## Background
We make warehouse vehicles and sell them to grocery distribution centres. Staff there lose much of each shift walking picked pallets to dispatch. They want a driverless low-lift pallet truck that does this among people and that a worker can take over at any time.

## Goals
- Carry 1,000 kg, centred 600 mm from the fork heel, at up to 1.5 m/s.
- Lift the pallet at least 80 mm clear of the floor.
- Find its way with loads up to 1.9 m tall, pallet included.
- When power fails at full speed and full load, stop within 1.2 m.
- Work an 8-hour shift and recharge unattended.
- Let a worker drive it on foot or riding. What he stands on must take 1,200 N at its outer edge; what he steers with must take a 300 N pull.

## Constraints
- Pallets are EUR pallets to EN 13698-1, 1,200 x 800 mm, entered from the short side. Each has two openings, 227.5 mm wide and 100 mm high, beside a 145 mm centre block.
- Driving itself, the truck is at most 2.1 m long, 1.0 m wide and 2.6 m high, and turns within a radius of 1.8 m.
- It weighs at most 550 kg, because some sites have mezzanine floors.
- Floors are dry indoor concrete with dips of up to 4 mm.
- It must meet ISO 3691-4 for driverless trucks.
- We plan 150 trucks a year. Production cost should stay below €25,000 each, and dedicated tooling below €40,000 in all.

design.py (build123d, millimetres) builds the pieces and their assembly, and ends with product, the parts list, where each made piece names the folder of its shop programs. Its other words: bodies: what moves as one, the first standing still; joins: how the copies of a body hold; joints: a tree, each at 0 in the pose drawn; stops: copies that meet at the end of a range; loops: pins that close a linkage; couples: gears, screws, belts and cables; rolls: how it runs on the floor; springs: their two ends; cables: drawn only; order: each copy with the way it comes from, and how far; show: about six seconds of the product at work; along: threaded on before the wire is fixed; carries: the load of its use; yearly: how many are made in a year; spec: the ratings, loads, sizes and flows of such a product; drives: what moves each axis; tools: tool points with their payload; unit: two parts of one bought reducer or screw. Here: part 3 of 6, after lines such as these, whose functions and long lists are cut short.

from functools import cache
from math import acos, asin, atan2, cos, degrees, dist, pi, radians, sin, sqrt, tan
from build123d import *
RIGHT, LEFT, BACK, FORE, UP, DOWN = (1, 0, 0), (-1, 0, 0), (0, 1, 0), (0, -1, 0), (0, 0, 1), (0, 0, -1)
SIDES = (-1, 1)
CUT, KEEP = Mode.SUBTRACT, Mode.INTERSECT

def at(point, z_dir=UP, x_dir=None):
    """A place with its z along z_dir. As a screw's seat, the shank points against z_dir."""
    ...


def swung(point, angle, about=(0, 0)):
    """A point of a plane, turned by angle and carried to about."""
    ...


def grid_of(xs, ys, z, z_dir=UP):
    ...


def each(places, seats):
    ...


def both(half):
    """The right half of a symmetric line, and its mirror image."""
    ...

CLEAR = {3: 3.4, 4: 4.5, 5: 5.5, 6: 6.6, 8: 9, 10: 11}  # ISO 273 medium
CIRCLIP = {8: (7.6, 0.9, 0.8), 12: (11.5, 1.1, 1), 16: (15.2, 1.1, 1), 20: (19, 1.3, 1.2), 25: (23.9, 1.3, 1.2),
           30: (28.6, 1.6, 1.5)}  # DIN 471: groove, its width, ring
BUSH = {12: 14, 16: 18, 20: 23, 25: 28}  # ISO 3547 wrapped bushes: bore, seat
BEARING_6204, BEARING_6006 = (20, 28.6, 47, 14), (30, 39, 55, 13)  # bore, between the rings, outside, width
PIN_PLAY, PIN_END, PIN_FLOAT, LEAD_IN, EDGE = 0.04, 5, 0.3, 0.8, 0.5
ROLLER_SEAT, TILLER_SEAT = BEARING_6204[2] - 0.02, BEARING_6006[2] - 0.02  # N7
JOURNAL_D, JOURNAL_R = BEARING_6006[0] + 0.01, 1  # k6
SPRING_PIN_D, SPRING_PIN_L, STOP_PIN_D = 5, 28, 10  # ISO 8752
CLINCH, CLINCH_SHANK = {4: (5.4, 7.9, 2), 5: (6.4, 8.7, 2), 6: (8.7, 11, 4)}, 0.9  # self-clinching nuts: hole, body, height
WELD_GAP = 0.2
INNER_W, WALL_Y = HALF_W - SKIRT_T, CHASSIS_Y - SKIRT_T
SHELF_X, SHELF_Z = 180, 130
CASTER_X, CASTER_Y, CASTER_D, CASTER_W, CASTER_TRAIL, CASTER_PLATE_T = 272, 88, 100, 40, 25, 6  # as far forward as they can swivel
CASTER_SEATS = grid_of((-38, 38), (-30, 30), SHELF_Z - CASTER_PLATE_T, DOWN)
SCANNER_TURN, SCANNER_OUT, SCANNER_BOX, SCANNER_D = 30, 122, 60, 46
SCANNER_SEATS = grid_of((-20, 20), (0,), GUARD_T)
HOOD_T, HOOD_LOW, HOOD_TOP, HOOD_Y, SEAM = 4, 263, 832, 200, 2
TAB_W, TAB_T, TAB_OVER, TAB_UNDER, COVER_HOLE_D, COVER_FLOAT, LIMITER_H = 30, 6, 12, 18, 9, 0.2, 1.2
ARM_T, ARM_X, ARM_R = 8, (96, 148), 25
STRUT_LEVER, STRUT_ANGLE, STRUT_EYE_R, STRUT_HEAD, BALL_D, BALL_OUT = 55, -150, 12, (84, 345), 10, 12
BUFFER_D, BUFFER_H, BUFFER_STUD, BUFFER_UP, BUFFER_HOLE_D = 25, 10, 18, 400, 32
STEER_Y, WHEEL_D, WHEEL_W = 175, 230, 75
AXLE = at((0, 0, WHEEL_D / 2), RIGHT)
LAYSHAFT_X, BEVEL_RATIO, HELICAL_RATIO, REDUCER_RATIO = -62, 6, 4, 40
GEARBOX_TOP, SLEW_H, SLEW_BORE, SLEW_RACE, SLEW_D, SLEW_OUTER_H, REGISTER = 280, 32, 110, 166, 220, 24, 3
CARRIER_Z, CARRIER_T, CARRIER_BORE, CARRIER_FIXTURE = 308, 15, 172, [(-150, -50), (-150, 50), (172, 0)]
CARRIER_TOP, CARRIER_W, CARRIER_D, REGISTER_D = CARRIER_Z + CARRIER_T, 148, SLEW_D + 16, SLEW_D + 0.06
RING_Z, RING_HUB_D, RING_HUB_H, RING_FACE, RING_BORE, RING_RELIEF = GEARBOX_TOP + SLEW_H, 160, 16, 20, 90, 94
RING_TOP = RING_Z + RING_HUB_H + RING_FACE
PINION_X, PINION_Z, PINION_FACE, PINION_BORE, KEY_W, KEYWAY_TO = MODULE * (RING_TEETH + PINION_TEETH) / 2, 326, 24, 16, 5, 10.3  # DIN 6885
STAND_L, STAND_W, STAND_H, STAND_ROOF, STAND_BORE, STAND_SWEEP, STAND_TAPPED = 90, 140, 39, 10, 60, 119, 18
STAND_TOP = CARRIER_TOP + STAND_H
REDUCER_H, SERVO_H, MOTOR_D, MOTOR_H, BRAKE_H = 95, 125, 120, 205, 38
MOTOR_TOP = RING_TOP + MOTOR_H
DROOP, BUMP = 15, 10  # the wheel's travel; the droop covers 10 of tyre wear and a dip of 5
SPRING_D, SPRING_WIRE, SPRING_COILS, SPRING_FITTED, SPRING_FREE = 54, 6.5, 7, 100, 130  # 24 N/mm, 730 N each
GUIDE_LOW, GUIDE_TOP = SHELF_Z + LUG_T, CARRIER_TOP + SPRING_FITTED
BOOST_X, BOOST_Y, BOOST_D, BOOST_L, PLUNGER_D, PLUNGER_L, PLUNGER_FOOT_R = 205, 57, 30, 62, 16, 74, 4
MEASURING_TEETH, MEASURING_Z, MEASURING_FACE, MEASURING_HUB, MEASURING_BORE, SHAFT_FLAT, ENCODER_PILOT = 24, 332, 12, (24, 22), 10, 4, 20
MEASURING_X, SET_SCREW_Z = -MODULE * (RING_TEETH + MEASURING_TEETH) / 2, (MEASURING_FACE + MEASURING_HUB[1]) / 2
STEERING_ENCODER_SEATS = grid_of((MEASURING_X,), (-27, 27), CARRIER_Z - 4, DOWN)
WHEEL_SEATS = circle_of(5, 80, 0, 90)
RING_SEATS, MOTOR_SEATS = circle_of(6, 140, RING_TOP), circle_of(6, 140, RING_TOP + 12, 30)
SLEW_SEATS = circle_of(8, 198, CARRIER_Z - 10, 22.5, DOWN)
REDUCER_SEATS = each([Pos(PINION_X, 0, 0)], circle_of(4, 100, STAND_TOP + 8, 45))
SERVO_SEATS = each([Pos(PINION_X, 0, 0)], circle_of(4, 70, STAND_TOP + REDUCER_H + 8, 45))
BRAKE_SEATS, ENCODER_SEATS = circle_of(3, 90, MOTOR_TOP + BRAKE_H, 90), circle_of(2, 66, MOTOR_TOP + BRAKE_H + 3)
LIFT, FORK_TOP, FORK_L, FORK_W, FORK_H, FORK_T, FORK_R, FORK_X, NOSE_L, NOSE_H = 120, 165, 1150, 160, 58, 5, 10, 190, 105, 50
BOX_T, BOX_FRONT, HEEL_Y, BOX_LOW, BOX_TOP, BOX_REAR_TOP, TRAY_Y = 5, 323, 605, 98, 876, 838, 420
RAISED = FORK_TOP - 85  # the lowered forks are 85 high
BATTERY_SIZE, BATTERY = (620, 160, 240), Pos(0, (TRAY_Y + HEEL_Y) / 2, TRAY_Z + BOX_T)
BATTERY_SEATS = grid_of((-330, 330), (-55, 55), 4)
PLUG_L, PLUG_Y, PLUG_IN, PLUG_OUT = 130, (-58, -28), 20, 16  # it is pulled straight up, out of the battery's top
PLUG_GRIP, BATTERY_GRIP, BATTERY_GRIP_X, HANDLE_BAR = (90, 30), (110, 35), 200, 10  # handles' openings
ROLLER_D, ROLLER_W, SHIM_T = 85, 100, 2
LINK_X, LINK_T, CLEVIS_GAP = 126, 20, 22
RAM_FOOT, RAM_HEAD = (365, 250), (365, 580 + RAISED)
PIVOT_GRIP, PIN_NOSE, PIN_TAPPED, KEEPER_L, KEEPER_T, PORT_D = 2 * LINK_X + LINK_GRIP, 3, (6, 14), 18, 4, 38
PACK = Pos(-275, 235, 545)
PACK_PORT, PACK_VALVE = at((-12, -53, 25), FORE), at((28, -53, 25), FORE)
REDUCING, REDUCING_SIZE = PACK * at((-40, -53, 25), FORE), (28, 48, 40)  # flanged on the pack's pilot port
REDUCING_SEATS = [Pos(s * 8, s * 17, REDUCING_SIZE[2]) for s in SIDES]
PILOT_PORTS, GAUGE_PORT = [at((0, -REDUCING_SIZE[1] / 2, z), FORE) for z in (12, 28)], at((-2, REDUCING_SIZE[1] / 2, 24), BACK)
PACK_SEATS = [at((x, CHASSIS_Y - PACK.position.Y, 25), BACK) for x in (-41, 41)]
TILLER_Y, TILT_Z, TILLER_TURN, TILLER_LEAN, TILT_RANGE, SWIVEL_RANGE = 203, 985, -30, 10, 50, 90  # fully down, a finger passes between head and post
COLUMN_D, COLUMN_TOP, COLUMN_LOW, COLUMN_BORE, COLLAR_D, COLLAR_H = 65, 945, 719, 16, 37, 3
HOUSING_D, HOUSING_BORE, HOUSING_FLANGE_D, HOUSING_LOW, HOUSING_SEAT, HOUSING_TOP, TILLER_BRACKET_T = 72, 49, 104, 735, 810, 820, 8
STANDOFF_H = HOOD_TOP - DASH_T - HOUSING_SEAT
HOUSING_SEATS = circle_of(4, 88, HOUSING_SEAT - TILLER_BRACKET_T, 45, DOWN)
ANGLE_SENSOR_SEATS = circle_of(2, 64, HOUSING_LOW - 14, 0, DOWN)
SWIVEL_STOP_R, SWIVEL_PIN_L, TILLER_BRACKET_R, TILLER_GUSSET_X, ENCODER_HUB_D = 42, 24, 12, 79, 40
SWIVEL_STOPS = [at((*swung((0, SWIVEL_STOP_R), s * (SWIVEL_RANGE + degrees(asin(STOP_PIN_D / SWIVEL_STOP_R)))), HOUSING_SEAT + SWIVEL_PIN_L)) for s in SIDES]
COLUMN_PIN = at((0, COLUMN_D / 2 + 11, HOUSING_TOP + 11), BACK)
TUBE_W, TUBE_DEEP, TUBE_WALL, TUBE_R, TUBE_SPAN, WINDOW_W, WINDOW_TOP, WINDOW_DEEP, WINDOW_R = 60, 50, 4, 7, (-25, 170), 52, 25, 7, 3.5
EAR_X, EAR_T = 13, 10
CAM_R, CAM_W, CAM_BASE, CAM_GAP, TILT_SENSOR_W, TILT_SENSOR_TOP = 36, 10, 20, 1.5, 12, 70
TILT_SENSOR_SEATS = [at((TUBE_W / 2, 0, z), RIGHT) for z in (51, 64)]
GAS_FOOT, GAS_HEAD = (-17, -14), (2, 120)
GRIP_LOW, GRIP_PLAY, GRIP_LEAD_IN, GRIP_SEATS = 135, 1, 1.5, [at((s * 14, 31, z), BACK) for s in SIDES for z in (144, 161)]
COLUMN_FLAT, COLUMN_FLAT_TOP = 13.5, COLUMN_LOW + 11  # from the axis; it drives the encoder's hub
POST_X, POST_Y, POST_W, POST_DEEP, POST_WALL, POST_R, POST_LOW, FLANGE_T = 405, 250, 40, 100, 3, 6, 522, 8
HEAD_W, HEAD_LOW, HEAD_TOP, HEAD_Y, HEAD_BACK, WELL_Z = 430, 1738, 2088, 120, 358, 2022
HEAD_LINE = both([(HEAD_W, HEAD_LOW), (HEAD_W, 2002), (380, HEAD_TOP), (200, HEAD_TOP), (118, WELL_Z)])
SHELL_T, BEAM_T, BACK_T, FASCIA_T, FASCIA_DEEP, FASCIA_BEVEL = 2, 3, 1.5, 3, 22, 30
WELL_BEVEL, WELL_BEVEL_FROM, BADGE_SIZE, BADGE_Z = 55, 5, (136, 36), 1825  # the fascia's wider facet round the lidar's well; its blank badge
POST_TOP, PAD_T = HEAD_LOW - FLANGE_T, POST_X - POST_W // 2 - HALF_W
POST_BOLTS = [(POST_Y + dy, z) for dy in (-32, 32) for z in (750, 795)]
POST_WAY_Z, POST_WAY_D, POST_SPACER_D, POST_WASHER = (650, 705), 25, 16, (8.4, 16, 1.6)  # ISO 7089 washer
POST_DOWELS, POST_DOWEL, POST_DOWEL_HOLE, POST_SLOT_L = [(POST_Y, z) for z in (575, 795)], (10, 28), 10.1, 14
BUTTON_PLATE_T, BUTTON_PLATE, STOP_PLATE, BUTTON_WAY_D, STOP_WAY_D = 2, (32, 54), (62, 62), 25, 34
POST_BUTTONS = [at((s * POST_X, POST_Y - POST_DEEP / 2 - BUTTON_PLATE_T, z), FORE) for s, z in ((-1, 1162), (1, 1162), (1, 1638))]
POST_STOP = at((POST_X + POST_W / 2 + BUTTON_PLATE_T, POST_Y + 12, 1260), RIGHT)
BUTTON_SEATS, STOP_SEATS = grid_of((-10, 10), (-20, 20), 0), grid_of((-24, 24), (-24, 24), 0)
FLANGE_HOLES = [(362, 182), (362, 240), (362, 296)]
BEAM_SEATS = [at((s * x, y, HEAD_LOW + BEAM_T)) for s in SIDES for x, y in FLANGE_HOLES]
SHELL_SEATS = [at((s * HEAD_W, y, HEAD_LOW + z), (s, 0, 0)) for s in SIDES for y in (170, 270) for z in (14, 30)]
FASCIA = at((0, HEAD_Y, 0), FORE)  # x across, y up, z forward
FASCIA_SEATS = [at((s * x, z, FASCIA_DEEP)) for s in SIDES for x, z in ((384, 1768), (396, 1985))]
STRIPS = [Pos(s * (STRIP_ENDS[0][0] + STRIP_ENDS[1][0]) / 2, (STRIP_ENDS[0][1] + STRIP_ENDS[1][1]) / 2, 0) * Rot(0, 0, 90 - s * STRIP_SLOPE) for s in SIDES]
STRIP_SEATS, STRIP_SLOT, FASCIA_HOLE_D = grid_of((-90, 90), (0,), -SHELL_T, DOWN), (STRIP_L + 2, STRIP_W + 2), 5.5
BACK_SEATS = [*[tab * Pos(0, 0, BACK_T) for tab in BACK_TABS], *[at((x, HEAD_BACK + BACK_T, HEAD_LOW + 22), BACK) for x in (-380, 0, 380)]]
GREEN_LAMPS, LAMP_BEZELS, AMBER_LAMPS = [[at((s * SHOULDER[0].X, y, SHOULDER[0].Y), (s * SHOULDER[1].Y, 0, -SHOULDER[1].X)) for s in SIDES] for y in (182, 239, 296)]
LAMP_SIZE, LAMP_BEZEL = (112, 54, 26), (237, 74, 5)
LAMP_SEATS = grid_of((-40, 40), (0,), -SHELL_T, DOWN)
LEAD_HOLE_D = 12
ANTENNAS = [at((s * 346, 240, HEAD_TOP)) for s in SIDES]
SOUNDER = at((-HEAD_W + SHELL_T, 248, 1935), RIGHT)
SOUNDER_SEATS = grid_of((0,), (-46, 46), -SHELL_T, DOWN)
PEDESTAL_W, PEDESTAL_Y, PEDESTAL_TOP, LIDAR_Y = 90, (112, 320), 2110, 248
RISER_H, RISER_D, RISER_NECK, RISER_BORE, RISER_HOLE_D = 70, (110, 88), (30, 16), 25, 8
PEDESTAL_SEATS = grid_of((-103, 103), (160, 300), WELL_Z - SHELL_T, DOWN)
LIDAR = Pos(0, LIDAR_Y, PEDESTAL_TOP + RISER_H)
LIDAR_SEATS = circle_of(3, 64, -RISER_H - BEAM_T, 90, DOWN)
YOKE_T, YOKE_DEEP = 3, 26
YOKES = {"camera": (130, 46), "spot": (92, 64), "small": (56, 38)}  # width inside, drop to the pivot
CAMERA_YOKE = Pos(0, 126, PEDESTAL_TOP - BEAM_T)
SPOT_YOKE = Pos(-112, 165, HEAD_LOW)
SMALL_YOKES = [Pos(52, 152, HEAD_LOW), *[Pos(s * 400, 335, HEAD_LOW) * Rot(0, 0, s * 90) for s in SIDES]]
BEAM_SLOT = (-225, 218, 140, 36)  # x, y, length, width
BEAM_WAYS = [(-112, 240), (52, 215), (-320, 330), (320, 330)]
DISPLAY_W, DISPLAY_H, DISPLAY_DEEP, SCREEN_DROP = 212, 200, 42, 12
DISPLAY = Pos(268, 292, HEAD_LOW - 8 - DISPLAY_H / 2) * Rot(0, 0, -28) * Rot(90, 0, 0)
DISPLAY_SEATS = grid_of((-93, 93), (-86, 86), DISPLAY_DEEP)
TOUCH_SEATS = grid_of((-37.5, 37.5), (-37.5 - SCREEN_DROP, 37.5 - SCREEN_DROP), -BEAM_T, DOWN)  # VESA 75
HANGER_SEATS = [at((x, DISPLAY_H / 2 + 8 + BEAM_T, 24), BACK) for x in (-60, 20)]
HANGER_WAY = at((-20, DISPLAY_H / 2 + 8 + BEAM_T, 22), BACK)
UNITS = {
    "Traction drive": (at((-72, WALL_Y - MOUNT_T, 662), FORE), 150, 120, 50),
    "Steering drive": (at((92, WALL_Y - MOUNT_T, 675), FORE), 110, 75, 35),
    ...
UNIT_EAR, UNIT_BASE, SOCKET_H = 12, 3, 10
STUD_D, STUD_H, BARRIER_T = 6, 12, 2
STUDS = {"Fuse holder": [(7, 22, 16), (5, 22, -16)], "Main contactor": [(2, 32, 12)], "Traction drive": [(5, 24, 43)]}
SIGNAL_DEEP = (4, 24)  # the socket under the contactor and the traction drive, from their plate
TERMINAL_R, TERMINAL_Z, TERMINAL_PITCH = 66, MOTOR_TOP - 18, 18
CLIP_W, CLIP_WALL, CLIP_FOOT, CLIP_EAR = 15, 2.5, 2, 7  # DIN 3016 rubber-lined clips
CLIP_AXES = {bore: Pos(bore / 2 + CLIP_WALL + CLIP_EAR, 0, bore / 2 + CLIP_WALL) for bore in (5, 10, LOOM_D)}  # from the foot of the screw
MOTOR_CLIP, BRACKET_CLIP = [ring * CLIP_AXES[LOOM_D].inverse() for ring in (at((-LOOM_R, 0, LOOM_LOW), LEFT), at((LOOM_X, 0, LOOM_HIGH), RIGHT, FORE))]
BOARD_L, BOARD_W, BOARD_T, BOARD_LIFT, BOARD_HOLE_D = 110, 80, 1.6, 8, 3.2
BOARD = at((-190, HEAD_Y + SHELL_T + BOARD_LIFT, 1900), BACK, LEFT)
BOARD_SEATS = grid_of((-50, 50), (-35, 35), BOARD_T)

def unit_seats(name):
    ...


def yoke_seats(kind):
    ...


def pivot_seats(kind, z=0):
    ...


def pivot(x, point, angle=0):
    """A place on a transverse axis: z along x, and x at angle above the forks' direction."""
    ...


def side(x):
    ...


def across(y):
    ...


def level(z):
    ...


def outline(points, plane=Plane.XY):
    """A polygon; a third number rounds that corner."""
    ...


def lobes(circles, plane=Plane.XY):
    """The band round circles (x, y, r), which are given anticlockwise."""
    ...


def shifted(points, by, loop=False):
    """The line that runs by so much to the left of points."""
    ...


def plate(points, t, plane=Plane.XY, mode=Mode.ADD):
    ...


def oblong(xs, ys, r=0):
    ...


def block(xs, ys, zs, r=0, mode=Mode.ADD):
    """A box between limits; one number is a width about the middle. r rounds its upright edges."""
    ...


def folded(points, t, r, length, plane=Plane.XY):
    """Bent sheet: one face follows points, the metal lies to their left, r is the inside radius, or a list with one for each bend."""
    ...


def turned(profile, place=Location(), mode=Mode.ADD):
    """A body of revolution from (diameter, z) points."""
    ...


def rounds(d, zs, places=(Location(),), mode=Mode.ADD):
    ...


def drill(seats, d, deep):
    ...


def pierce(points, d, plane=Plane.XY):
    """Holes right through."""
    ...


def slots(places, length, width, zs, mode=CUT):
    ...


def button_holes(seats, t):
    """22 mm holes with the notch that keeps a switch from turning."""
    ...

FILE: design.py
def make_tiller_housing():
    with BuildPart() as p:
        seat, width = TILLER_SEAT, BEARING_6006[3]
        turned([(seat + 2 * EDGE, HOUSING_LOW), (HOUSING_D - 2 * EDGE, HOUSING_LOW), (HOUSING_D, HOUSING_LOW + EDGE), (HOUSING_D, HOUSING_SEAT),
            (HOUSING_FLANGE_D, HOUSING_SEAT), (HOUSING_FLANGE_D, HOUSING_TOP),
                (seat + 2 * EDGE, HOUSING_TOP), (seat, HOUSING_TOP - EDGE), (seat, HOUSING_TOP - width), (HOUSING_BORE, HOUSING_TOP - width),
                (HOUSING_BORE, HOUSING_LOW + width), (seat, HOUSING_LOW + width), (seat, HOUSING_LOW + EDGE)])
        drill(HOUSING_SEATS, 6, 20)
        drill(SWIVEL_STOPS, STOP_PIN_D, SWIVEL_PIN_L)
        drill(ANGLE_SENSOR_SEATS, 4, 14 + 11)
    return p.part


def make_tiller_column():
    with BuildPart() as p:
        journal = JOURNAL_D
        root, width, _ = CIRCLIP[BEARING_6006[0]]
        turned([(COLUMN_BORE, COLUMN_LOW), (journal - 2, COLUMN_LOW), (journal, COLUMN_LOW + 1), (journal, HOUSING_LOW - width),
            (root, HOUSING_LOW - width), (root, HOUSING_LOW), (journal, HOUSING_LOW), (journal, HOUSING_TOP, JOURNAL_R),
                (COLLAR_D, HOUSING_TOP), (COLLAR_D, HOUSING_TOP + COLLAR_H), (COLUMN_D, HOUSING_TOP + COLLAR_H), (COLUMN_D, COLUMN_TOP - 1),
                    (COLUMN_D - 2, COLUMN_TOP), (COLUMN_BORE, COLUMN_TOP)])
        drill([COLUMN_PIN], STOP_PIN_D, SWIVEL_PIN_L + 2)
        block((-journal, -COLUMN_FLAT), journal, (COLUMN_LOW, COLUMN_FLAT_TOP), mode=CUT)
    return p.part


def make_tiller_ear():
    """Its rear edge stops the arm upright, its front edge fully down; the cam on top marks the driving range between."""
    with BuildPart() as p:
        inner, middle = TUBE_DEEP / 2 - TUBE_WALL, TILT_RANGE / 2
        foot = [swung((y, COLUMN_TOP - TILT_Z), -TILLER_LEAN) for y in (-19, 19)]
        stop = [swung(point, TILT_RANGE) for point in ((-13, CAM_BASE), (-16, WINDOW_TOP), (-32, WINDOW_TOP))]
        plate([*foot, (inner, -30), (inner, -12), (inner - 2, -8), (inner - 2, CAM_BASE, 20), (-CAM_BASE * tan(radians(middle)), CAM_BASE), *stop], EAR_T)
        with BuildPart():  # the cam
            rounds(2 * CAM_R, (0, EAR_T))
            plate(oblong((-CAM_W / 2, CAM_W / 2), (0, 2 * CAM_R)), EAR_T, Plane(Rot(0, 0, middle)), KEEP)
        pierce([(0, 0)], BUSH[12])
        pierce([GAS_FOOT], 8)
    return p.part


def make_tiller_arm():
    with BuildPart() as p:
        block(TUBE_W, TUBE_DEEP, TUBE_SPAN, TUBE_R)
        block(TUBE_W - 2 * TUBE_WALL, TUBE_DEEP - 2 * TUBE_WALL, TUBE_SPAN, TUBE_R - TUBE_WALL, CUT)
        plate(oblong((-WINDOW_W / 2, WINDOW_W / 2), (-50, WINDOW_TOP), WINDOW_R), WINDOW_DEEP, across(WINDOW_DEEP - TUBE_DEEP / 2), CUT)
        pierce([(0, 0)], 12, Plane.YZ)
        pierce([GAS_HEAD], 8, Plane.YZ)
        drill(GRIP_SEATS, 5, 15)
        drill(TILT_SENSOR_SEATS, CLEAR[4], TUBE_WALL)
    return p.part


# ================================================================ posts and head
def post(s):
    with BuildPart() as p:
        for wall, mode in ((0, Mode.ADD), (POST_WALL, CUT)):
            half_w, half_deep = POST_W / 2 - wall, POST_DEEP / 2 - wall
            block((s * POST_X - half_w, s * POST_X + half_w), (POST_Y - half_deep, POST_Y + half_deep), (POST_LOW, POST_TOP), POST_R - wall, mode)
        pierce(POST_BOLTS, POST_SPACER_D + WELD_GAP, Plane.YZ)
        drill([at((s * (POST_X - POST_W / 2), POST_Y, z), (-s, 0, 0)) for z in POST_WAY_Z], POST_WAY_D, POST_WALL)
        slot, hole = [at((s * (POST_X - POST_W / 2), *point), (-s, 0, 0), UP) for point in POST_DOWELS]
        slots([slot], POST_SLOT_L, POST_DOWEL_HOLE, (-POST_WALL, 0))
        drill([hole], POST_DOWEL_HOLE, POST_WALL)
        through = BUTTON_PLATE_T + POST_WALL
        drill(POST_BUTTONS, BUTTON_WAY_D, through)
        drill([POST_STOP], STOP_WAY_D, through)
        drill(each(POST_BUTTONS, BUTTON_SEATS) + each([POST_STOP], STOP_SEATS), 4, through)
    return p.part


def make_left_post():
    return post(-1)


def make_right_post():
    return post(1)


def make_post_spacer():
    """Welded into both walls of the post and dressed flush, so that its screw clamps the whole post to the pad."""
    with BuildPart() as p:
        rounds(POST_SPACER_D, (-POST_W, 0))
        pierce([(0, 0)], CLEAR[8])
    return p.part


def make_button_plate():
    """Its button is fitted and wired outside the post, and goes in with its nut."""
    with BuildPart() as p:
        block(*BUTTON_PLATE, (-BUTTON_PLATE_T, 0), 4)
        pierce([(0, 0)], 16.2)  # IEC 60947-5-1
        drill(BUTTON_SEATS, CLEAR[4], BUTTON_PLATE_T)
    return p.part


def make_stop_plate():
    with BuildPart() as p:
        block(*STOP_PLATE, (-BUTTON_PLATE_T, 0), 4)
        button_holes([Location()], BUTTON_PLATE_T)
        drill(STOP_SEATS, CLEAR[4], BUTTON_PLATE_T)
    return p.part


def make_post_flange():
    with BuildPart() as p:
        block((345, POST_X + POST_W / 2 + 2), (160, POST_Y + POST_DEEP / 2 + 2), FLANGE_T, 6)
        block((345, POST_X - POST_W / 2 - 4), (160, 312), FLANGE_T, 6)
        block((POST_X - 14, POST_X + 14), (POST_Y - 40, POST_Y + 40), FLANGE_T, 8, CUT)
        pierce(FLANGE_HOLES, 8)
    return p.part


def make_post_gusset():
    with BuildPart() as p:
        plate([(0, 0), (-36, 0), (-36, -6), (-6, -50), (0, -50)], FLANGE_T, level(-FLANGE_T / 2))
    return p.part


def make_head_beam():
    with BuildPart() as p:
        end, front, rim = HEAD_W - SHELL_T, HEAD_Y + SHELL_T + 2, HEAD_LOW + 42
        folded([(front, rim - 20), (front, HEAD_LOW), (HEAD_BACK, HEAD_LOW), (HEAD_BACK, rim - 6)], BEAM_T, BEAM_T, 2 * end - 18, side(9 - end))
        folded(both([(-end, rim), (-end, HEAD_LOW)]), BEAM_T, BEAM_T, HEAD_BACK - front - 18, across(HEAD_BACK - 9))
        for s in SIDES:
            block((s * (POST_X - 22), s * (POST_X + 6)), (POST_Y - 40, POST_Y + 40), (HEAD_LOW, HEAD_LOW + BEAM_T), 8, CUT)
        slots([Pos(*BEAM_SLOT[:2], HEAD_LOW)], *BEAM_SLOT[2:], (0, BEAM_T))
        pierce(BEAM_WAYS, LEAD_HOLE_D)
        drill(BEAM_SEATS, CLEAR[8] + 1, BEAM_T)
        drill(SHELL_SEATS + BACK_SEATS, CLINCH[6][0], 8)
        drill(each([SPOT_YOKE], yoke_seats("spot")) + each(SMALL_YOKES, yoke_seats("small")), CLINCH[5][0], 8)
        drill(each([DISPLAY], HANGER_SEATS), CLEAR[5], BEAM_T)
        drill([DISPLAY * HANGER_WAY], LEAD_HOLE_D, BEAM_T)
    return p.part


def make_head_shell():
    with BuildPart() as p:
        folded(HEAD_LINE, SHELL_T, 4, HEAD_BACK - HEAD_Y, across(HEAD_BACK))
        drill(SHELL_SEATS, CLEAR[6] + 0.4, SHELL_T)
        drill(each(GREEN_LAMPS + AMBER_LAMPS, LAMP_SEATS) + each([SOUNDER], SOUNDER_SEATS), CLEAR[4], SHELL_T)
        drill(GREEN_LAMPS + AMBER_LAMPS, LEAD_HOLE_D, SHELL_T)
        drill(ANTENNAS, 12.5, SHELL_T)
        drill(PEDESTAL_SEATS, CLEAR[5] + 0.5, SHELL_T)
        drill([at((0, LIDAR_Y, WELL_Z))], 40, SHELL_T)
        slots([SOUNDER * Rot(0, 0, 45 * k) * Pos(32, 0, 0) * Rot(0, 0, 90) for k in range(8)], 20, 7, (-SHELL_T, 0))
        slots([SOUNDER * Rot(0, 0, 90 * k) * Pos(16, 0, 0) * Rot(0, 0, 90) for k in range(4)], 18, 7, (-SHELL_T, 0))
        drill([SOUNDER], 12, SHELL_T)
    return p.part


def head_outline(inset, r):
    return [(*q, max(r + (inset if abs(q[0]) < 150 else -inset), 0)) for q in shifted(HEAD_LINE, inset, loop=True)]


def make_head_bulkhead():
    with BuildPart() as p:
        plate(head_outline(SHELL_T + WELD_GAP / 2, 8), SHELL_T, across(HEAD_Y + SHELL_T))
        drill(each([FASCIA], FASCIA_SEATS), CLINCH[4][0], 30)
        drill(each([FASCIA], each(STRIPS, STRIP_SEATS)), CLEAR[4], SHELL_T)
        drill(each([FASCIA], STRIPS), LEAD_HOLE_D - 4, SHELL_T)
        drill([seat for name, unit in UNITS.items() for seat in each(unit[:1], unit_seats(name))], CLINCH[4][0], 10)
        drill(each([BOARD], BOARD_SEATS), 4.2, 20)
    return p.part


def make_head_back():
    with BuildPart() as p:
        plate(head_outline(0, 6), BACK_T, across(HEAD_BACK + BACK_T))
        drill(BACK_SEATS, CLEAR[6] + 1, BACK_T)
        slots([at((s * 70, HEAD_BACK, HEAD_LOW + 112 + 16 * k), BACK) for s in SIDES for k in range(6)], 110, 6, (0, BACK_T))
    return p.part


@cache
def fascia_form(inset):
    """The fascia's outer or inner face, as a solid that runs on 6 behind its rim."""
    with BuildPart() as p:
        behind = 6
        shrink = inset / cos(radians(FASCIA_BEVEL)) - behind * tan(radians(FASCIA_BEVEL))
        extrude(outline(head_outline(shrink, 22), level(-behind)), FASCIA_DEEP + behind - inset, taper=FASCIA_BEVEL)
        (rim_x, rim_z), (floor_x, floor_z) = HEAD_LINE[3:5]
        grow = WELL_BEVEL_FROM * tan(radians(FASCIA_BEVEL)) + inset / cos(radians(WELL_BEVEL))
        well = both([(floor_x, floor_z), (2 * rim_x - floor_x, 2 * rim_z - floor_z)])
        loft([outline(shifted(well, -grow - (z - WELL_BEVEL_FROM) * tan(radians(WELL_BEVEL)), loop=True), level(z)) for z in (-behind, FASCIA_DEEP + 1)],
            ruled=True, mode=CUT)
        fillet(p.faces().sort_by(Axis.Z)[-1].edges(), 7 - inset)
    return p.part


def make_head_fascia():
    with BuildPart() as p:
        add(fascia_form(0))
        add(fascia_form(FASCIA_T), mode=CUT)
        split(bisect_by=level(EDGE))
        slots(STRIPS, *STRIP_SLOT, (FASCIA_DEEP - FASCIA_T - 1, FASCIA_DEEP))
        drill(FASCIA_SEATS, FASCIA_HOLE_D, FASCIA_T + 1)
    return p.part


def make_badge_plate():
    with BuildPart() as p:
        block(*BADGE_SIZE, (0, 1), 2)
    return p.part


def make_lamp_bezel():
    """Frames the green and the amber lamp on a shoulder."""
    with BuildPart() as p:
        block(*LAMP_BEZEL[:2], (0, LAMP_BEZEL[2]), 10)
        block(2 * LAMP_SIZE[0] + 3, LAMP_SIZE[1] + 1, (0, LAMP_BEZEL[2]), 12, CUT)
    return p.part


def make_lidar_pedestal():
    with BuildPart() as p:
        inner = PEDESTAL_W - BEAM_T
        folded(both([(-inner - 26, WELL_Z), (-inner, WELL_Z), (-inner, PEDESTAL_TOP - BEAM_T)]), BEAM_T, BEAM_T, PEDESTAL_Y[1] - PEDESTAL_Y[0],
            across(PEDESTAL_Y[1]))
        plate([(0, WELL_Z), (145, WELL_Z), (145, WELL_Z + 35), (PEDESTAL_Y[0], PEDESTAL_TOP - 22), (0, PEDESTAL_TOP - 22)], 300, side(-150), CUT)
        drill(PEDESTAL_SEATS + each([CAMERA_YOKE], yoke_seats("camera")), CLINCH[5][0], 8)
        drill(each([LIDAR], LIDAR_SEATS), CLEAR[6], BEAM_T)
        pierce([(0, LIDAR_Y)], RISER_BORE)
    return p.part


def make_lidar_riser():
    with BuildPart() as p:
        turned([(RISER_BORE, -RISER_H), (RISER_D[0], -RISER_H), (RISER_D[0], -RISER_NECK[0]), (RISER_D[1], -RISER_NECK[1]), (RISER_D[1], 0), (RISER_BORE, 0)])
        drill(LIDAR_SEATS, RISER_HOLE_D, 80)
    return p.part


def yoke(kind):
    with BuildPart() as p:
        half, drop = YOKES[kind][0] / 2 + YOKE_T, YOKES[kind][1]
        folded(both([(half, -drop - YOKE_DEEP / 2), (half, 0)]), YOKE_T, YOKE_T, YOKE_DEEP, across(YOKE_DEEP / 2))
        fillet(p.edges().filter_by(Axis.X).group_by(Axis.Z)[0], 10)
        drill(yoke_seats(kind) + pivot_seats(kind, -drop), CLEAR[5], YOKE_T)
    return p.part


def make_camera_yoke():
    return yoke("camera")


def make_spot_yoke():
    return yoke("spot")


def make_small_yoke():
    return yoke("small")


def make_display_housing():
    with BuildPart() as p:
        block(DISPLAY_W, DISPLAY_H, (0, DISPLAY_DEEP), 16)
        fillet(p.edges().group_by(Axis.Z)[-1], 5)
        block(DISPLAY_W - 6, DISPLAY_H - 6, (0, DISPLAY_DEEP - 3), 13, CUT)
        rounds(14, (-DISPLAY_DEEP, -1), DISPLAY_SEATS)
        drill(DISPLAY_SEATS, CLEAR[5], DISPLAY_DEEP)
        block(181, (-56.5 - SCREEN_DROP, 56.5 - SCREEN_DROP), 100, 4, CUT)
        drill([HANGER_WAY], LEAD_HOLE_D, 20)
    return p.part


def make_display_hanger():
    with BuildPart() as p:
        top = DISPLAY_H / 2 + 8
        block(DISPLAY_W, (-DISPLAY_H / 2, DISPLAY_H / 2 - 2), (-BEAM_T, 0), 16)
        folded([(0, -BEAM_T), (top, -BEAM_T), (top, 38)], BEAM_T, BEAM_T, 120, side(-80))
        drill(DISPLAY_SEATS, CLEAR[5], 50)
        drill(TOUCH_SEATS, CLEAR[4], BEAM_T)
        drill(HANGER_SEATS, CLINCH[5][0], 8)
        drill([HANGER_WAY], LEAD_HOLE_D, 8)
    return p.part


# ================================================================ standard parts
CAP_HEAD = {3: (5.5, 2.5), 4: (7, 3), 5: (8.5, 4), 6: (10, 5), 8: (13, 6), 10: (16, 8)}  # ISO 4762: head, key
BUTTON_HEAD = {4: (7.6, 2.5), 5: (9.5, 3), 6: (10.5, 4), 8: (14, 5)}  # ISO 7380: head, key
HEX_HEAD = {6: (10, 4), 8: (13, 5.3), 10: (16, 6.4)}  # ISO 4017: across flats, height


def hexagon(flats, zs, mode=Mode.ADD):
    plate([swung((flats / sqrt(3), 0), 60 * k) for k in range(6)], zs[1] - zs[0], level(zs[0]), mode)

@cache
def make_screw(name):
    standard, size = name.split(" M")
    d, length = map(int, size.split("x"))
    with BuildPart() as p:
        rounds(d, (-length, 0))
        if standard == "ISO4017":
            hexagon(HEX_HEAD[d][0], (0, HEX_HEAD[d][1]))
        elif standard == "ISO4026":
            hexagon(d / 2, (-d / 2, 0), CUT)
        elif standard == "ISO4762":
            rounds(CAP_HEAD[d][0], (0, d))
            hexagon(CAP_HEAD[d][1], (0.45 * d, d), CUT)
        else:
            head, key = BUTTON_HEAD[d]
            turned([(0, 0), (head, 0), (head, 0.1 * d), (0.8 * head, 0.35 * d), (0.5 * head, 0.55 * d), (0, 0.55 * d)])
            hexagon(key, (0.22 * d, d), CUT)
    return p.part


@cache
def make_ring(bore, outside, length, r=0):
    """A bush, washer, spacer, bearing ring or (with no bore) dowel, standing on z = 0."""
    with BuildPart() as p:
        turned(oblong((bore, outside), (0, length), r))
    return p.part


def make_bush(d, length):
    return make_ring(d, BUSH[d], length)


def make_flanged_bush():
    with BuildPart() as p:
        turned([(12, -EAR_T), (BUSH[12], -EAR_T), (BUSH[12], 0), (20, 0), (20, 2.5), (12, 2.5)])
    return p.part


@cache
def make_circlip(d):
    root, _, t = CIRCLIP[d]
    with BuildPart() as p:
        rounds(1.2 * d + 2, (0, t))
        pierce([(0, 0)], root)
        block((0, d), 0.15 * d, (0, t), mode=CUT)
    return p.part


def make_nut(d, flats, height):
    with BuildPart() as p:
        hexagon(flats, (0, height))
        pierce([(0, 0)], d)
    return p.part


def make_clinch_nut(d):
    hole, body, height = CLINCH[d]
    with BuildPart() as p:
        turned([(d, -CLINCH_SHANK), (hole, -CLINCH_SHANK), (hole, 0), (body, 0), (body, height), (d, height)])
    return p.part


def make_limiter():
    with BuildPart() as p:
        turned([(7, -HOOD_T), (COVER_HOLE_D + 0.08, -HOOD_T), (COVER_HOLE_D + 0.08, COVER_FLOAT), (15, COVER_FLOAT), (15, LIMITER_H), (7, LIMITER_H)])
    return p.part


def make_grommet(hole, length):
    with BuildPart() as p:
        turned([(hole - 4, -length), (hole - 1, -length), (1.03 * hole, 1 - length), (1.03 * hole, 0), (hole + 4, 0), (hole + 4, 2), (hole - 4, 2)])
    return p.part


def make_cable_clip(bore):
    with BuildPart() as p:
        axis = CLIP_AXES[bore] * Rot(90, 0, 0)
        rounds(bore + 2 * CLIP_WALL, (-CLIP_W / 2, CLIP_W / 2), [axis])
        block((-CLIP_EAR, axis.position.X + 1), CLIP_W, (0, CLIP_FOOT))
        rounds(bore, (-CLIP_W, CLIP_W), [axis], CUT)
        pierce([(0, 0)], CLEAR[6])
    return p.part


def make_port_plug():
    with BuildPart() as p:
        turned([(0, 0), (PORT_D - 3, 0), (PORT_D - 3, -BOX_T - 1), (PORT_D - 1, -BOX_T - 1), (PORT_D + 1, -BOX_T), (PORT_D + 1, 0),
            (PORT_D + 4, 0), (PORT_D + 3, 1.5), (0, 1.5)])
    return p.part


def make_ball_stud():
    with BuildPart() as p:
        rounds(8, (-ARM_T, 0))
        hexagon(13, (0, 3))
        rounds(6, (0, BALL_OUT))
        with Locations((0, 0, BALL_OUT)):
            Sphere(BALL_D / 2)
        split(bisect_by=level(BALL_OUT + BALL_D / 2 - EDGE), keep=Keep.BOTTOM)
    return p.part


def make_platform_buffer():
    with BuildPart() as p:
        turned([(0, -BUFFER_STUD), (6, -BUFFER_STUD), (6, 0), (BUFFER_D, 0), (BUFFER_D, BUFFER_H, 1), (0, BUFFER_H)])
    return p.part


def make_dash_standoff():
    with BuildPart() as p:
        hexagon(10, (0, STANDOFF_H))
        rounds(6, (-8, 0))
        drill([Pos(0, 0, STANDOFF_H)], 6, 12)
    return p.part


def make_key():
    with BuildPart() as p:
        block((PINION_BORE / 2 - 3, PINION_BORE / 2 + 2), KEY_W, (3, 21))
    return p.part


def make_drive_spring():
    return make_ring(SPRING_D - 2 * SPRING_WIRE, SPRING_D, SPRING_FITTED)


def make_post_cap():
    with BuildPart() as p:
        block(POST_W, POST_DEEP, (-3, 0), POST_R)
        block(POST_W - 2 * POST_WALL, POST_DEEP - 2 * POST_WALL, (0, 12), POST_R - POST_WALL)
        block(POST_W - 10, POST_DEEP - 10, (0, 12), 2, CUT)
    return p.part


def make_drive_wheel():
    with BuildPart() as p:
        half = WHEEL_W / 2
        turned([(45, -12), (140, -12), (160, -half), (WHEEL_D, -half, 8), (WHEEL_D, half, 8), (160, half), (140, 0), (45, 0)])
        drill(WHEEL_SEATS, CLEAR[10], 12)
    return p.part


def slew_race():
    """(diameter, z) of the race between the rings; the balls are left out"""
    middle = CARRIER_Z + REGISTER - SLEW_OUTER_H / 2
    return [(SLEW_RACE, middle - 5), (SLEW_RACE + 10, middle), (SLEW_RACE, middle + 5)]


def make_slew_outer():
    with BuildPart() as p:
        top = CARRIER_Z + REGISTER
        turned([(SLEW_RACE, top - SLEW_OUTER_H), *slew_race(), (SLEW_RACE, top), (SLEW_D, top, 1), (SLEW_D, top - SLEW_OUTER_H, 1)])
        drill(SLEW_SEATS, CLEAR[8], SLEW_OUTER_H)
        rounds(15, (0, SLEW_OUTER_H), SLEW_SEATS, CUT)
    return p.part


def make_slew_inner():
    with BuildPart() as p:
        turned([(SLEW_RACE, GEARBOX_TOP), *slew_race(), (SLEW_RACE, RING_Z), (SLEW_BORE, RING_Z), (SLEW_BORE, GEARBOX_TOP)])
        drill(RING_SEATS, CLEAR[8], 80)
    return p.part


def make_gearbox_case():
    with BuildPart() as p:
        layshaft = [Pos(LAYSHAFT_X, 0, 0)]
        turned([(0, -100), (140, -100, 10), (140, -42, 6), (70, -42), (64, -26), (0, -26)], AXLE)
        plate(both([(45, WHEEL_D / 2), (52, 238)]), 50, side(-92))
        extrude(lobes([(0, 0, 82), (LAYSHAFT_X, 0, 57)], level(236)), GEARBOX_TOP - 236, dir=UP)
        rounds(SLEW_BORE, (GEARBOX_TOP, GEARBOX_TOP + REGISTER))
        turned([(0, -94), (35, -94), (35, -87), (126, -87), (126, -50), (35, -50), (35, 0), (0, 0)], AXLE, CUT)
        turned([(0, 150), (23, 150), (23, 182), (16, 182), (16, 242), (102, 242), (102, 262), (0, 262)], layshaft[0], CUT)
        rounds(30, (242, 300), mode=CUT)
        rounds(40, (268, 276), mode=CUT)
        drill(RING_SEATS, 8, RING_TOP - GEARBOX_TOP + 15)
    return p.part


def make_gearbox_output():
    with BuildPart() as p:
        turned([(0, -93), (35, -93), (35, -86), (120, -86), (120, -73), (86, -71), (86, -76), (35, -76), (35, -25), (104, -25), (104, -12), (45, -12),
            (45, 0), (0, 0)])
        drill(WHEEL_SEATS, 10, 25)
    return p.part


def make_gearbox_layshaft():
    with BuildPart() as p:
        turned([(0, 158), (16, 158), (20, 175), (16, 177), (16, 244), (98, 244), (98, 260), (0, 260)])
    return p.part


def make_gearbox_input():
    with BuildPart() as p:
        rounds(24, (244, GEARBOX_TOP + REGISTER))
        rounds(30, (264, GEARBOX_TOP + REGISTER))
        rounds(40, (268, 276))
        hexagon(14, (256, 300), CUT)
    return p.part


def make_traction_motor():
    with BuildPart() as p:
        turned([(0, RING_TOP - REGISTER), (RING_BORE, RING_TOP - REGISTER), (RING_BORE, RING_TOP), (MOTOR_D, RING_TOP), (MOTOR_D, RING_TOP + 35),
            (MOTOR_D - 6, RING_TOP + 35),
                (MOTOR_D - 6, MOTOR_TOP - 35), (MOTOR_D, MOTOR_TOP - 35), (MOTOR_D, MOTOR_TOP, 4), (0, MOTOR_TOP)])
        slots([Rot(0, 0, 30 + 60 * k) for k in range(3)], 162, 24, (RING_TOP, RING_TOP + 12), Mode.ADD)
        block((-TERMINAL_R - 8, -40), 3 * TERMINAL_PITCH, (TERMINAL_Z, MOTOR_TOP), 4)  # terminal block
        rounds(10, (0, 8), grid_of((-TERMINAL_R,), (-TERMINAL_PITCH, 0, TERMINAL_PITCH), TERMINAL_Z, DOWN))
        plate(oblong((-CLIP_EAR, 30), (-10, 10), 4), -20, Plane(MOTOR_CLIP))  # pad for the leads' clip
        drill([MOTOR_CLIP], 6, 12)
        turned([(0, 300), (20, 300), (20, RING_TOP + 30), (71, RING_TOP + 30), (71, MOTOR_TOP - 30), (20, MOTOR_TOP - 30), (20, 600), (0, 600)], mode=CUT)
        drill(MOTOR_SEATS, CLEAR[8], 12)
        drill(BRAKE_SEATS, 5, BRAKE_H + 12)
    return p.part


def make_traction_rotor():
    with BuildPart() as p:
        rounds(20, (GEARBOX_TOP + 5, MOTOR_TOP + BRAKE_H + 14))
        rounds(70, (RING_TOP + 31, MOTOR_TOP - 31))
        hexagon(14, (258, GEARBOX_TOP + 5))
    return p.part


def make_brake():
    with BuildPart() as p:
        turned([(22, 0), (108, 0), (108, 5), (100, 5), (100, 12), (108, 12), (108, BRAKE_H, 2), (22, BRAKE_H)], Pos(0, 0, MOTOR_TOP))
        drill(BRAKE_SEATS, CLEAR[5], BRAKE_H)
        drill(ENCODER_SEATS, 4, 12)
    return p.part


def make_encoder():
    with BuildPart() as p:
        turned([(21, 0), (76, 0), (76, 3), (54, 3), (54, 22, 3), (0, 22), (0, 16), (21, 16)], Pos(0, 0, MOTOR_TOP + BRAKE_H))
        drill(ENCODER_SEATS, CLEAR[4], 3)
    return p.part


def make_steering_encoder():
    with BuildPart() as p:
        axis = Pos(MEASURING_X, 0, CARRIER_Z)
        turned([(0, -40), (36, -40, 2), (36, 0), (ENCODER_PILOT, 0), (ENCODER_PILOT, REGISTER), (0, REGISTER)], axis)
        slots([axis * Rot(0, 0, 90)], 68, 20, (-4, 0), Mode.ADD)
        rounds(MEASURING_BORE, (-24, REGISTER), [axis], CUT)
        rounds(16, (-16, -10), [axis], CUT)
        drill(STEERING_ENCODER_SEATS, CLEAR[4], 4)
    return p.part


def make_encoder_shaft():
    with BuildPart() as p:
        face = CARRIER_Z - MEASURING_Z
        rounds(MEASURING_BORE, (face - 23, MEASURING_HUB[1]))
        rounds(16, (face - 16, face - 10))
        block((-MEASURING_BORE, -SHAFT_FLAT), MEASURING_BORE, (MEASURING_FACE, MEASURING_HUB[1]), mode=CUT)
    return p.part


def make_booster_barrel():
    with BuildPart() as p:
        rounds(BOOST_D, (GUIDE_TOP - BOOST_L, GUIDE_TOP))
        rounds(10, (0, BOOST_D / 2 + 10), [at((0, 0, GUIDE_TOP - 18), RIGHT)])  # pilot port
        rounds(PLUNGER_D, (CARRIER_TOP, CARRIER_TOP + PLUNGER_L + BUMP + 2), mode=CUT)
        drill([Pos(0, 0, GUIDE_TOP)], 8, 11)
    return p.part


def make_booster_plunger():
    with BuildPart() as p:
        rounds(PLUNGER_D, (0, PLUNGER_L))
        fillet(p.edges().sort_by(Axis.Z)[0], PLUNGER_FOOT_R)
    return p.part


def make_reducer_case():
    with BuildPart() as p:
        axis, top = Pos(PINION_X, 0, 0), STAND_TOP + REDUCER_H
        block((PINION_X - 44, PINION_X + 44), 88, (STAND_TOP, STAND_TOP + 8), 8)
        turned([(20, STAND_TOP - REGISTER), (STAND_BORE, STAND_TOP - REGISTER), (STAND_BORE, STAND_TOP), (80, STAND_TOP), (80, top), (20, top)], axis)
        turned([(0, 300), (20, 300), (20, STAND_TOP + 25), (60, STAND_TOP + 25), (60, top - 30), (24, top - 30), (24, top - REGISTER),
            (50, top - REGISTER), (50, top), (0, top)], axis, CUT)
        rounds(32, (top - 24, top - 16), [axis], CUT)
        drill(REDUCER_SEATS, CLEAR[6], 8)
        drill(SERVO_SEATS, 5, 20)
    return p.part


def make_reducer_output():
    with BuildPart() as p:
        inside = STAND_TOP + 26 - PINION_Z
        turned([(0, 0.5), (PINION_BORE, 0.5), (PINION_BORE, PINION_FACE), (20, PINION_FACE), (20, inside), (58, inside), (58, inside + 30),
            (25, inside + 30), (25, inside + 24), (0, inside + 24)])
        add(make_key(), mode=CUT)
        rounds(5, (0, 16), mode=CUT)
    return p.part


def make_reducer_input():
    with BuildPart() as p:
        rounds(24, (-44, -5))
        rounds(32, (-24, -16))
        hexagon(12, (-28, 0), CUT)
    return p.part


def make_steering_motor():
    with BuildPart() as p:
        axis, low = Pos(PINION_X, 0, 0), STAND_TOP + REDUCER_H
        block((PINION_X - 30, PINION_X + 30), 60, (low, low + SERVO_H - 25), 4)
        rounds(13, (0, SERVO_H), SERVO_SEATS, CUT)
        rounds(54, (low, low + SERVO_H), [axis])  # encoder cap
        rounds(50, (low - REGISTER, low), [axis])
        turned([(0, low - 5), (14, low - 5), (14, low + 14), (35, low + 14), (35, low + 86), (14, low + 86), (14, low + 110), (0, low + 110)], axis, CUT)
        drill(SERVO_SEATS, CLEAR[5], 8)
    return p.part


def make_steering_rotor():
    with BuildPart() as p:
        rounds(14, (-4, 108))
        rounds(34, (15, 85))
        hexagon(12, (-26, -4))
    return p.part


def make_caster_plate():
    with BuildPart() as p:
        block(94, 85, (SHELF_Z - CASTER_PLATE_T, SHELF_Z), 8)
        rounds(68, (SHELF_Z - 14, SHELF_Z))
        rounds(20, (SHELF_Z - 24, SHELF_Z))
        drill(CASTER_SEATS, CLEAR[8], CASTER_PLATE_T)
    return p.part


def make_caster_fork():
    with BuildPart() as p:
        axle, half = (CASTER_TRAIL, CASTER_D / 2), CASTER_W / 2
        plate([(-26, SHELF_Z - 18), (-26, 95), (axle[0] - 8, axle[1] - 14, 8), (axle[0] + 16, axle[1] - 14, 8), (30, SHELF_Z - 18)], 2 * half + 14,
            side(-half - 7))
        block(CASTER_W + 4, 200, (0, CASTER_D + 6), mode=CUT)
        rounds(72, (CASTER_D + 6, SHELF_Z - 14))
        rounds(20, (CASTER_D, SHELF_Z), mode=CUT)
        rounds(12, (-half - 10, half + 10), [pivot(0, axle)])
    return p.part


def make_caster_wheel():
    with BuildPart() as p:
        half = [(12, CASTER_W / 2 + 1.5), (30, CASTER_W / 2 + 1.5), (34, 10), (70, 10), (76, CASTER_W / 2), (CASTER_D, CASTER_W / 2, 5)]
        turned(half + [(q[0], -q[1], *q[2:]) for q in reversed(half)])
    return p.part


def make_load_roller():
    with BuildPart() as p:
        seat, width = ROLLER_SEAT, BEARING_6204[3]
        half = [(seat - 6, ROLLER_W / 2 - width), (seat, ROLLER_W / 2 - width), (seat, ROLLER_W / 2), (ROLLER_D, ROLLER_W / 2, 4)]
        turned(half + [(q[0], -q[1], *q[2:]) for q in reversed(half)])
    return p.part


def make_ram_barrel():
    with BuildPart() as p:
        turned([(0, 58), (62, 58, 4), (62, 235), (66, 235), (66, 260, 2), (35, 260), (35, 225), (50, 225), (50, 225 - 32 - LIFT), (0, 225 - 32 - LIFT)])
        plate(oblong((-22, 22), (-22, 72), 20), LINK_T, side(-LINK_T / 2))
        rounds(22, (26, 64), [at((0, 0, 82), LEFT)])  # port G1/4 with the hose burst valve
        pierce([(0, 0)], 20, Plane.YZ)
    return p.part


def make_ram_rod():
    with BuildPart() as p:
        piston = RAM_FOOT[1] + 225 - LIFT + RAISED - RAM_HEAD[1]
        rounds(35, (piston, -70))
        rounds(50, (piston - 32, piston))
        plate([(-12, -72), (12, -72), (22, -20), (22, 22, 20), (-22, 22, 20), (-22, -20)], LINK_T, side(-LINK_T / 2))
        pierce([(0, 0)], 20, Plane.YZ)
    return p.part


def make_power_pack():
    with BuildPart() as p:
        block(110, (-53, WALL_Y - PACK.position.Y), (0, 50), 4)  # valve block
        turned([(0, -100), (100, -100, 14), (100, 0), (0, 0)])  # tank
        turned([(0, 50), (96, 50), (96, 175), (100, 175), (100, 205, 8), (0, 205)])  # motor
        rounds(34, (0, 47), [PACK_VALVE])  # lowering valve
        rounds(22, (0, 15), [PACK_PORT])  # port G1/4
        drill(each([PACK.inverse() * REDUCING], REDUCING_SEATS), 4, REDUCING_SIZE[2] + 12)
        block(44, (-82, -40), (120, 170), 5)  # start contactor
        drill(PACK_SEATS, 10, 28)
    return p.part


def make_reducing_valve():
    with BuildPart() as p:
        wide, high, deep = REDUCING_SIZE
        block(wide, high, (0, deep), 2)
        hexagon(17, (deep, deep + 22))  # the cartridge, with its setting sealed
        rounds(10, (0, 10), PILOT_PORTS)
        drill([GAUGE_PORT], 10, 9)
        drill(REDUCING_SEATS, CLEAR[4], deep)
    return p.part


def make_pressure_switch():
    with BuildPart() as p:
        turned([(0, -8), (10, -8), (10, 0), (20, 0), (20, 34, 2), (12, 34), (12, 42), (0, 42)])
        hexagon(22, (0, 8))
    return p.part


def handle(place, wide, high):
    """A bow over the place's x axis, with an opening so wide and high."""
    half = wide / 2
    folded(both([(-half, 0), (-half, high)]), HANDLE_BAR, 5, HANDLE_BAR, Plane(place).offset(-HANDLE_BAR / 2))


def make_battery():
    with BuildPart() as p:
        length, deep, high = BATTERY_SIZE
        block(length, deep, (0, high), 6)
        for seat in BATTERY_SEATS:
            block((0, seat.position.X * 1.05), (seat.position.Y - 18, seat.position.Y + 18), (0, 4), 4)
        for s in SIDES:
            handle(at((s * BATTERY_GRIP_X, 0, high), FORE), *BATTERY_GRIP)
        block(PLUG_L, PLUG_Y, (high - PLUG_IN, high), 4, CUT)  # power socket
        drill(BATTERY_SEATS, CLEAR[6] + 0.5, 4)
    return p.part


def make_battery_plug():
    """It lies open in the lid's notch; pulled by its handle, it isolates the truck."""
    with BuildPart() as p:
        high = BATTERY_SIZE[2]
        block(PLUG_L, PLUG_Y, (high - PLUG_IN, high), 4)
        block((-PLUG_L / 2, PLUG_OUT - PLUG_L / 2), PLUG_Y, (high, high + PLUG_OUT), 4)  # the leads' outlet
        handle(at((PLUG_OUT / 2, sum(PLUG_Y) / 2, high), FORE), *PLUG_GRIP)
    return p.part


def make_unit(name):
    """A control unit on its base plate: a keyed socket strip on its ribbed face, or power studs there and the socket underneath."""
    _, w, h, deep = UNITS[name]
    with BuildPart() as p:
        block(w + 2 * UNIT_EAR, h, (0, UNIT_BASE), 3)
        block(w, h, (0, deep), 4)
        if name in STUDS:
            for count, pitch, y in STUDS[name]:
                with Locations((0, y, deep + STUD_H / 2)):
                    with GridLocations(pitch, 0, count, 1):
                        Cylinder(STUD_D / 2, STUD_H)
                    with GridLocations(pitch, 0, count - 1, 1):
                        Box(BARRIER_T, 24, STUD_H)
            if len(STUDS[name]) > 1:
                block(w - 8, BARRIER_T, (0, deep + STUD_H))
            else:
                block(w - 16, (-h / 2 - SOCKET_H, 0), SIGNAL_DEEP, 2)
        else:
            for k in range(int((h - 35) // 10)):
                block(w - 12, (h / 2 - 10 - 10 * k, h / 2 - 5 - 10 * k), (deep - 4, deep), mode=CUT)
            for s in SIDES if name == "Safety controller" else SIDES[:1]:
                block(w - 16, (s * (h / 2 - 5), s * (h / 2 - 25)), (0, deep + SOCKET_H), 2)
        drill(unit_seats(name), CLEAR[4], UNIT_BASE)
    return p.part


def make_lamp_board():
    with BuildPart() as p:
        block(BOARD_L, BOARD_W, (0, BOARD_T))
        drill(BOARD_SEATS, BOARD_HOLE_D, BOARD_T)
    return p.part


def make_angle_sensor():
    with BuildPart() as p:
        turned(oblong((ENCODER_HUB_D, HOUSING_D + 2), (HOUSING_LOW - 14, HOUSING_LOW)))
        drill(ANGLE_SENSOR_SEATS, CLEAR[4], 14)
    return p.part


def make_encoder_hub():
    with BuildPart() as p:
        low, top = HOUSING_LOW - 14, HOUSING_LOW - 2
        turned(oblong((BEARING_6006[0], ENCODER_HUB_D), (low, top)))
        block((-COLUMN_FLAT - 3, -COLUMN_FLAT), 16, (low, COLUMN_FLAT_TOP - 1))
        block((0, ENCODER_HUB_D), 1.5, (low, top), mode=CUT)
    return p.part


def make_tilt_sensor():
    """Its face lies over one ear, clear of the tube's wall."""
    with BuildPart() as p:
        block((EAR_X, EAR_X + EAR_T), TILT_SENSOR_W, (CAM_R + CAM_GAP, TILT_SENSOR_TOP), 1)
        block((EAR_X, TUBE_W / 2 - TUBE_WALL), TILT_SENSOR_W, (CAM_R + 10, TILT_SENSOR_TOP), 1)
        drill(TILT_SENSOR_SEATS, 4, 12)
    return p.part


def make_barrel_sensor(d, flats, nose, tail):
    with BuildPart() as p:
        rounds(d, (-nose, tail))
        hexagon(flats, (0, 4))
    return p.part


# ================================================================ bought parts outside
def make_scanner():
    with BuildPart() as p:
        block(SCANNER_BOX, SCANNER_BOX, (-48, 0), 6)
        block(SCANNER_BOX + 3, SCANNER_BOX + 3, (-48, -45), 7)
        plate(oblong((-20, 20), (-41, -25), 2), 1, across(1 - SCANNER_BOX / 2), CUT)  # status display
        drill(SCANNER_SEATS, 4, 12)
    return p.part


def make_scanner_window():
    with BuildPart() as p:
        turned([(0, -48), (SCANNER_D + 4, -48), (SCANNER_D, -88, 4), (0, -88)])
    return p.part


def make_lidar():
    with BuildPart() as p:
        turned([(0, 0), (100, 0, 3), (100, 24), (80, 24), (80, 94), (100, 94), (100, 112, 9), (0, 112)])
        drill(LIDAR_SEATS, 6, RISER_H + BEAM_T + 12)
    return p.part


def make_lidar_window():
    return make_ring(80, 97, 70)


def make_depth_camera():
    with BuildPart() as p:
        block(YOKES["camera"][0], (-12, 16), 26, 3)
        slots([at((0, 0, 0), FORE)], 126, 34, (0, 26), Mode.ADD)
        slots([at((0, 0, 0), FORE)], 116, 25, (24, 26))
        drill(pivot_seats("camera"), 5, 14)
    return p.part


def make_camera_window():
    with BuildPart() as p:
        slots([at((0, 0, 0), FORE)], 116, 25, (24, 26), Mode.ADD)
        rounds(13, (26, 27), [at((x, 0, 0), FORE) for x in (-44, -12, 16, 44)])
    return p.part


def make_spot_lamp():
    with BuildPart() as p:
        plate(oblong((-YOKES["spot"][0] / 2, YOKES["spot"][0] / 2), (-30, 30), 12), 56, across(26))
        for x in range(-30, 31, 12):
            block((x - 3, x + 3), (16, 26), 60, mode=CUT)
        drill(pivot_seats("spot"), 5, 14)
    return p.part


def make_lens(d):
    with BuildPart() as p:
        turned([(0, 0), (d, 0), (d, 9, 8), (0, 9)])
    return p.part


def make_floor_camera():
    with BuildPart() as p:
        block(YOKES["small"][0], (-26, 20), 36, 4)
        rounds(22, (26, 34), [at((0, 0, 0), FORE)])
        drill(pivot_seats("small"), 5, 14)
    return p.part


def make_line_projector():
    with BuildPart() as p:
        turned([(0, -20), (36, -20, 4), (36, 14), (50, 24), (50, 38), (0, 38)], at((0, 0, 0), FORE))
        rounds(18, (-YOKES["small"][0] / 2, YOKES["small"][0] / 2), [pivot(0, (0, 0))])
        drill(pivot_seats("small"), 5, 14)
    return p.part
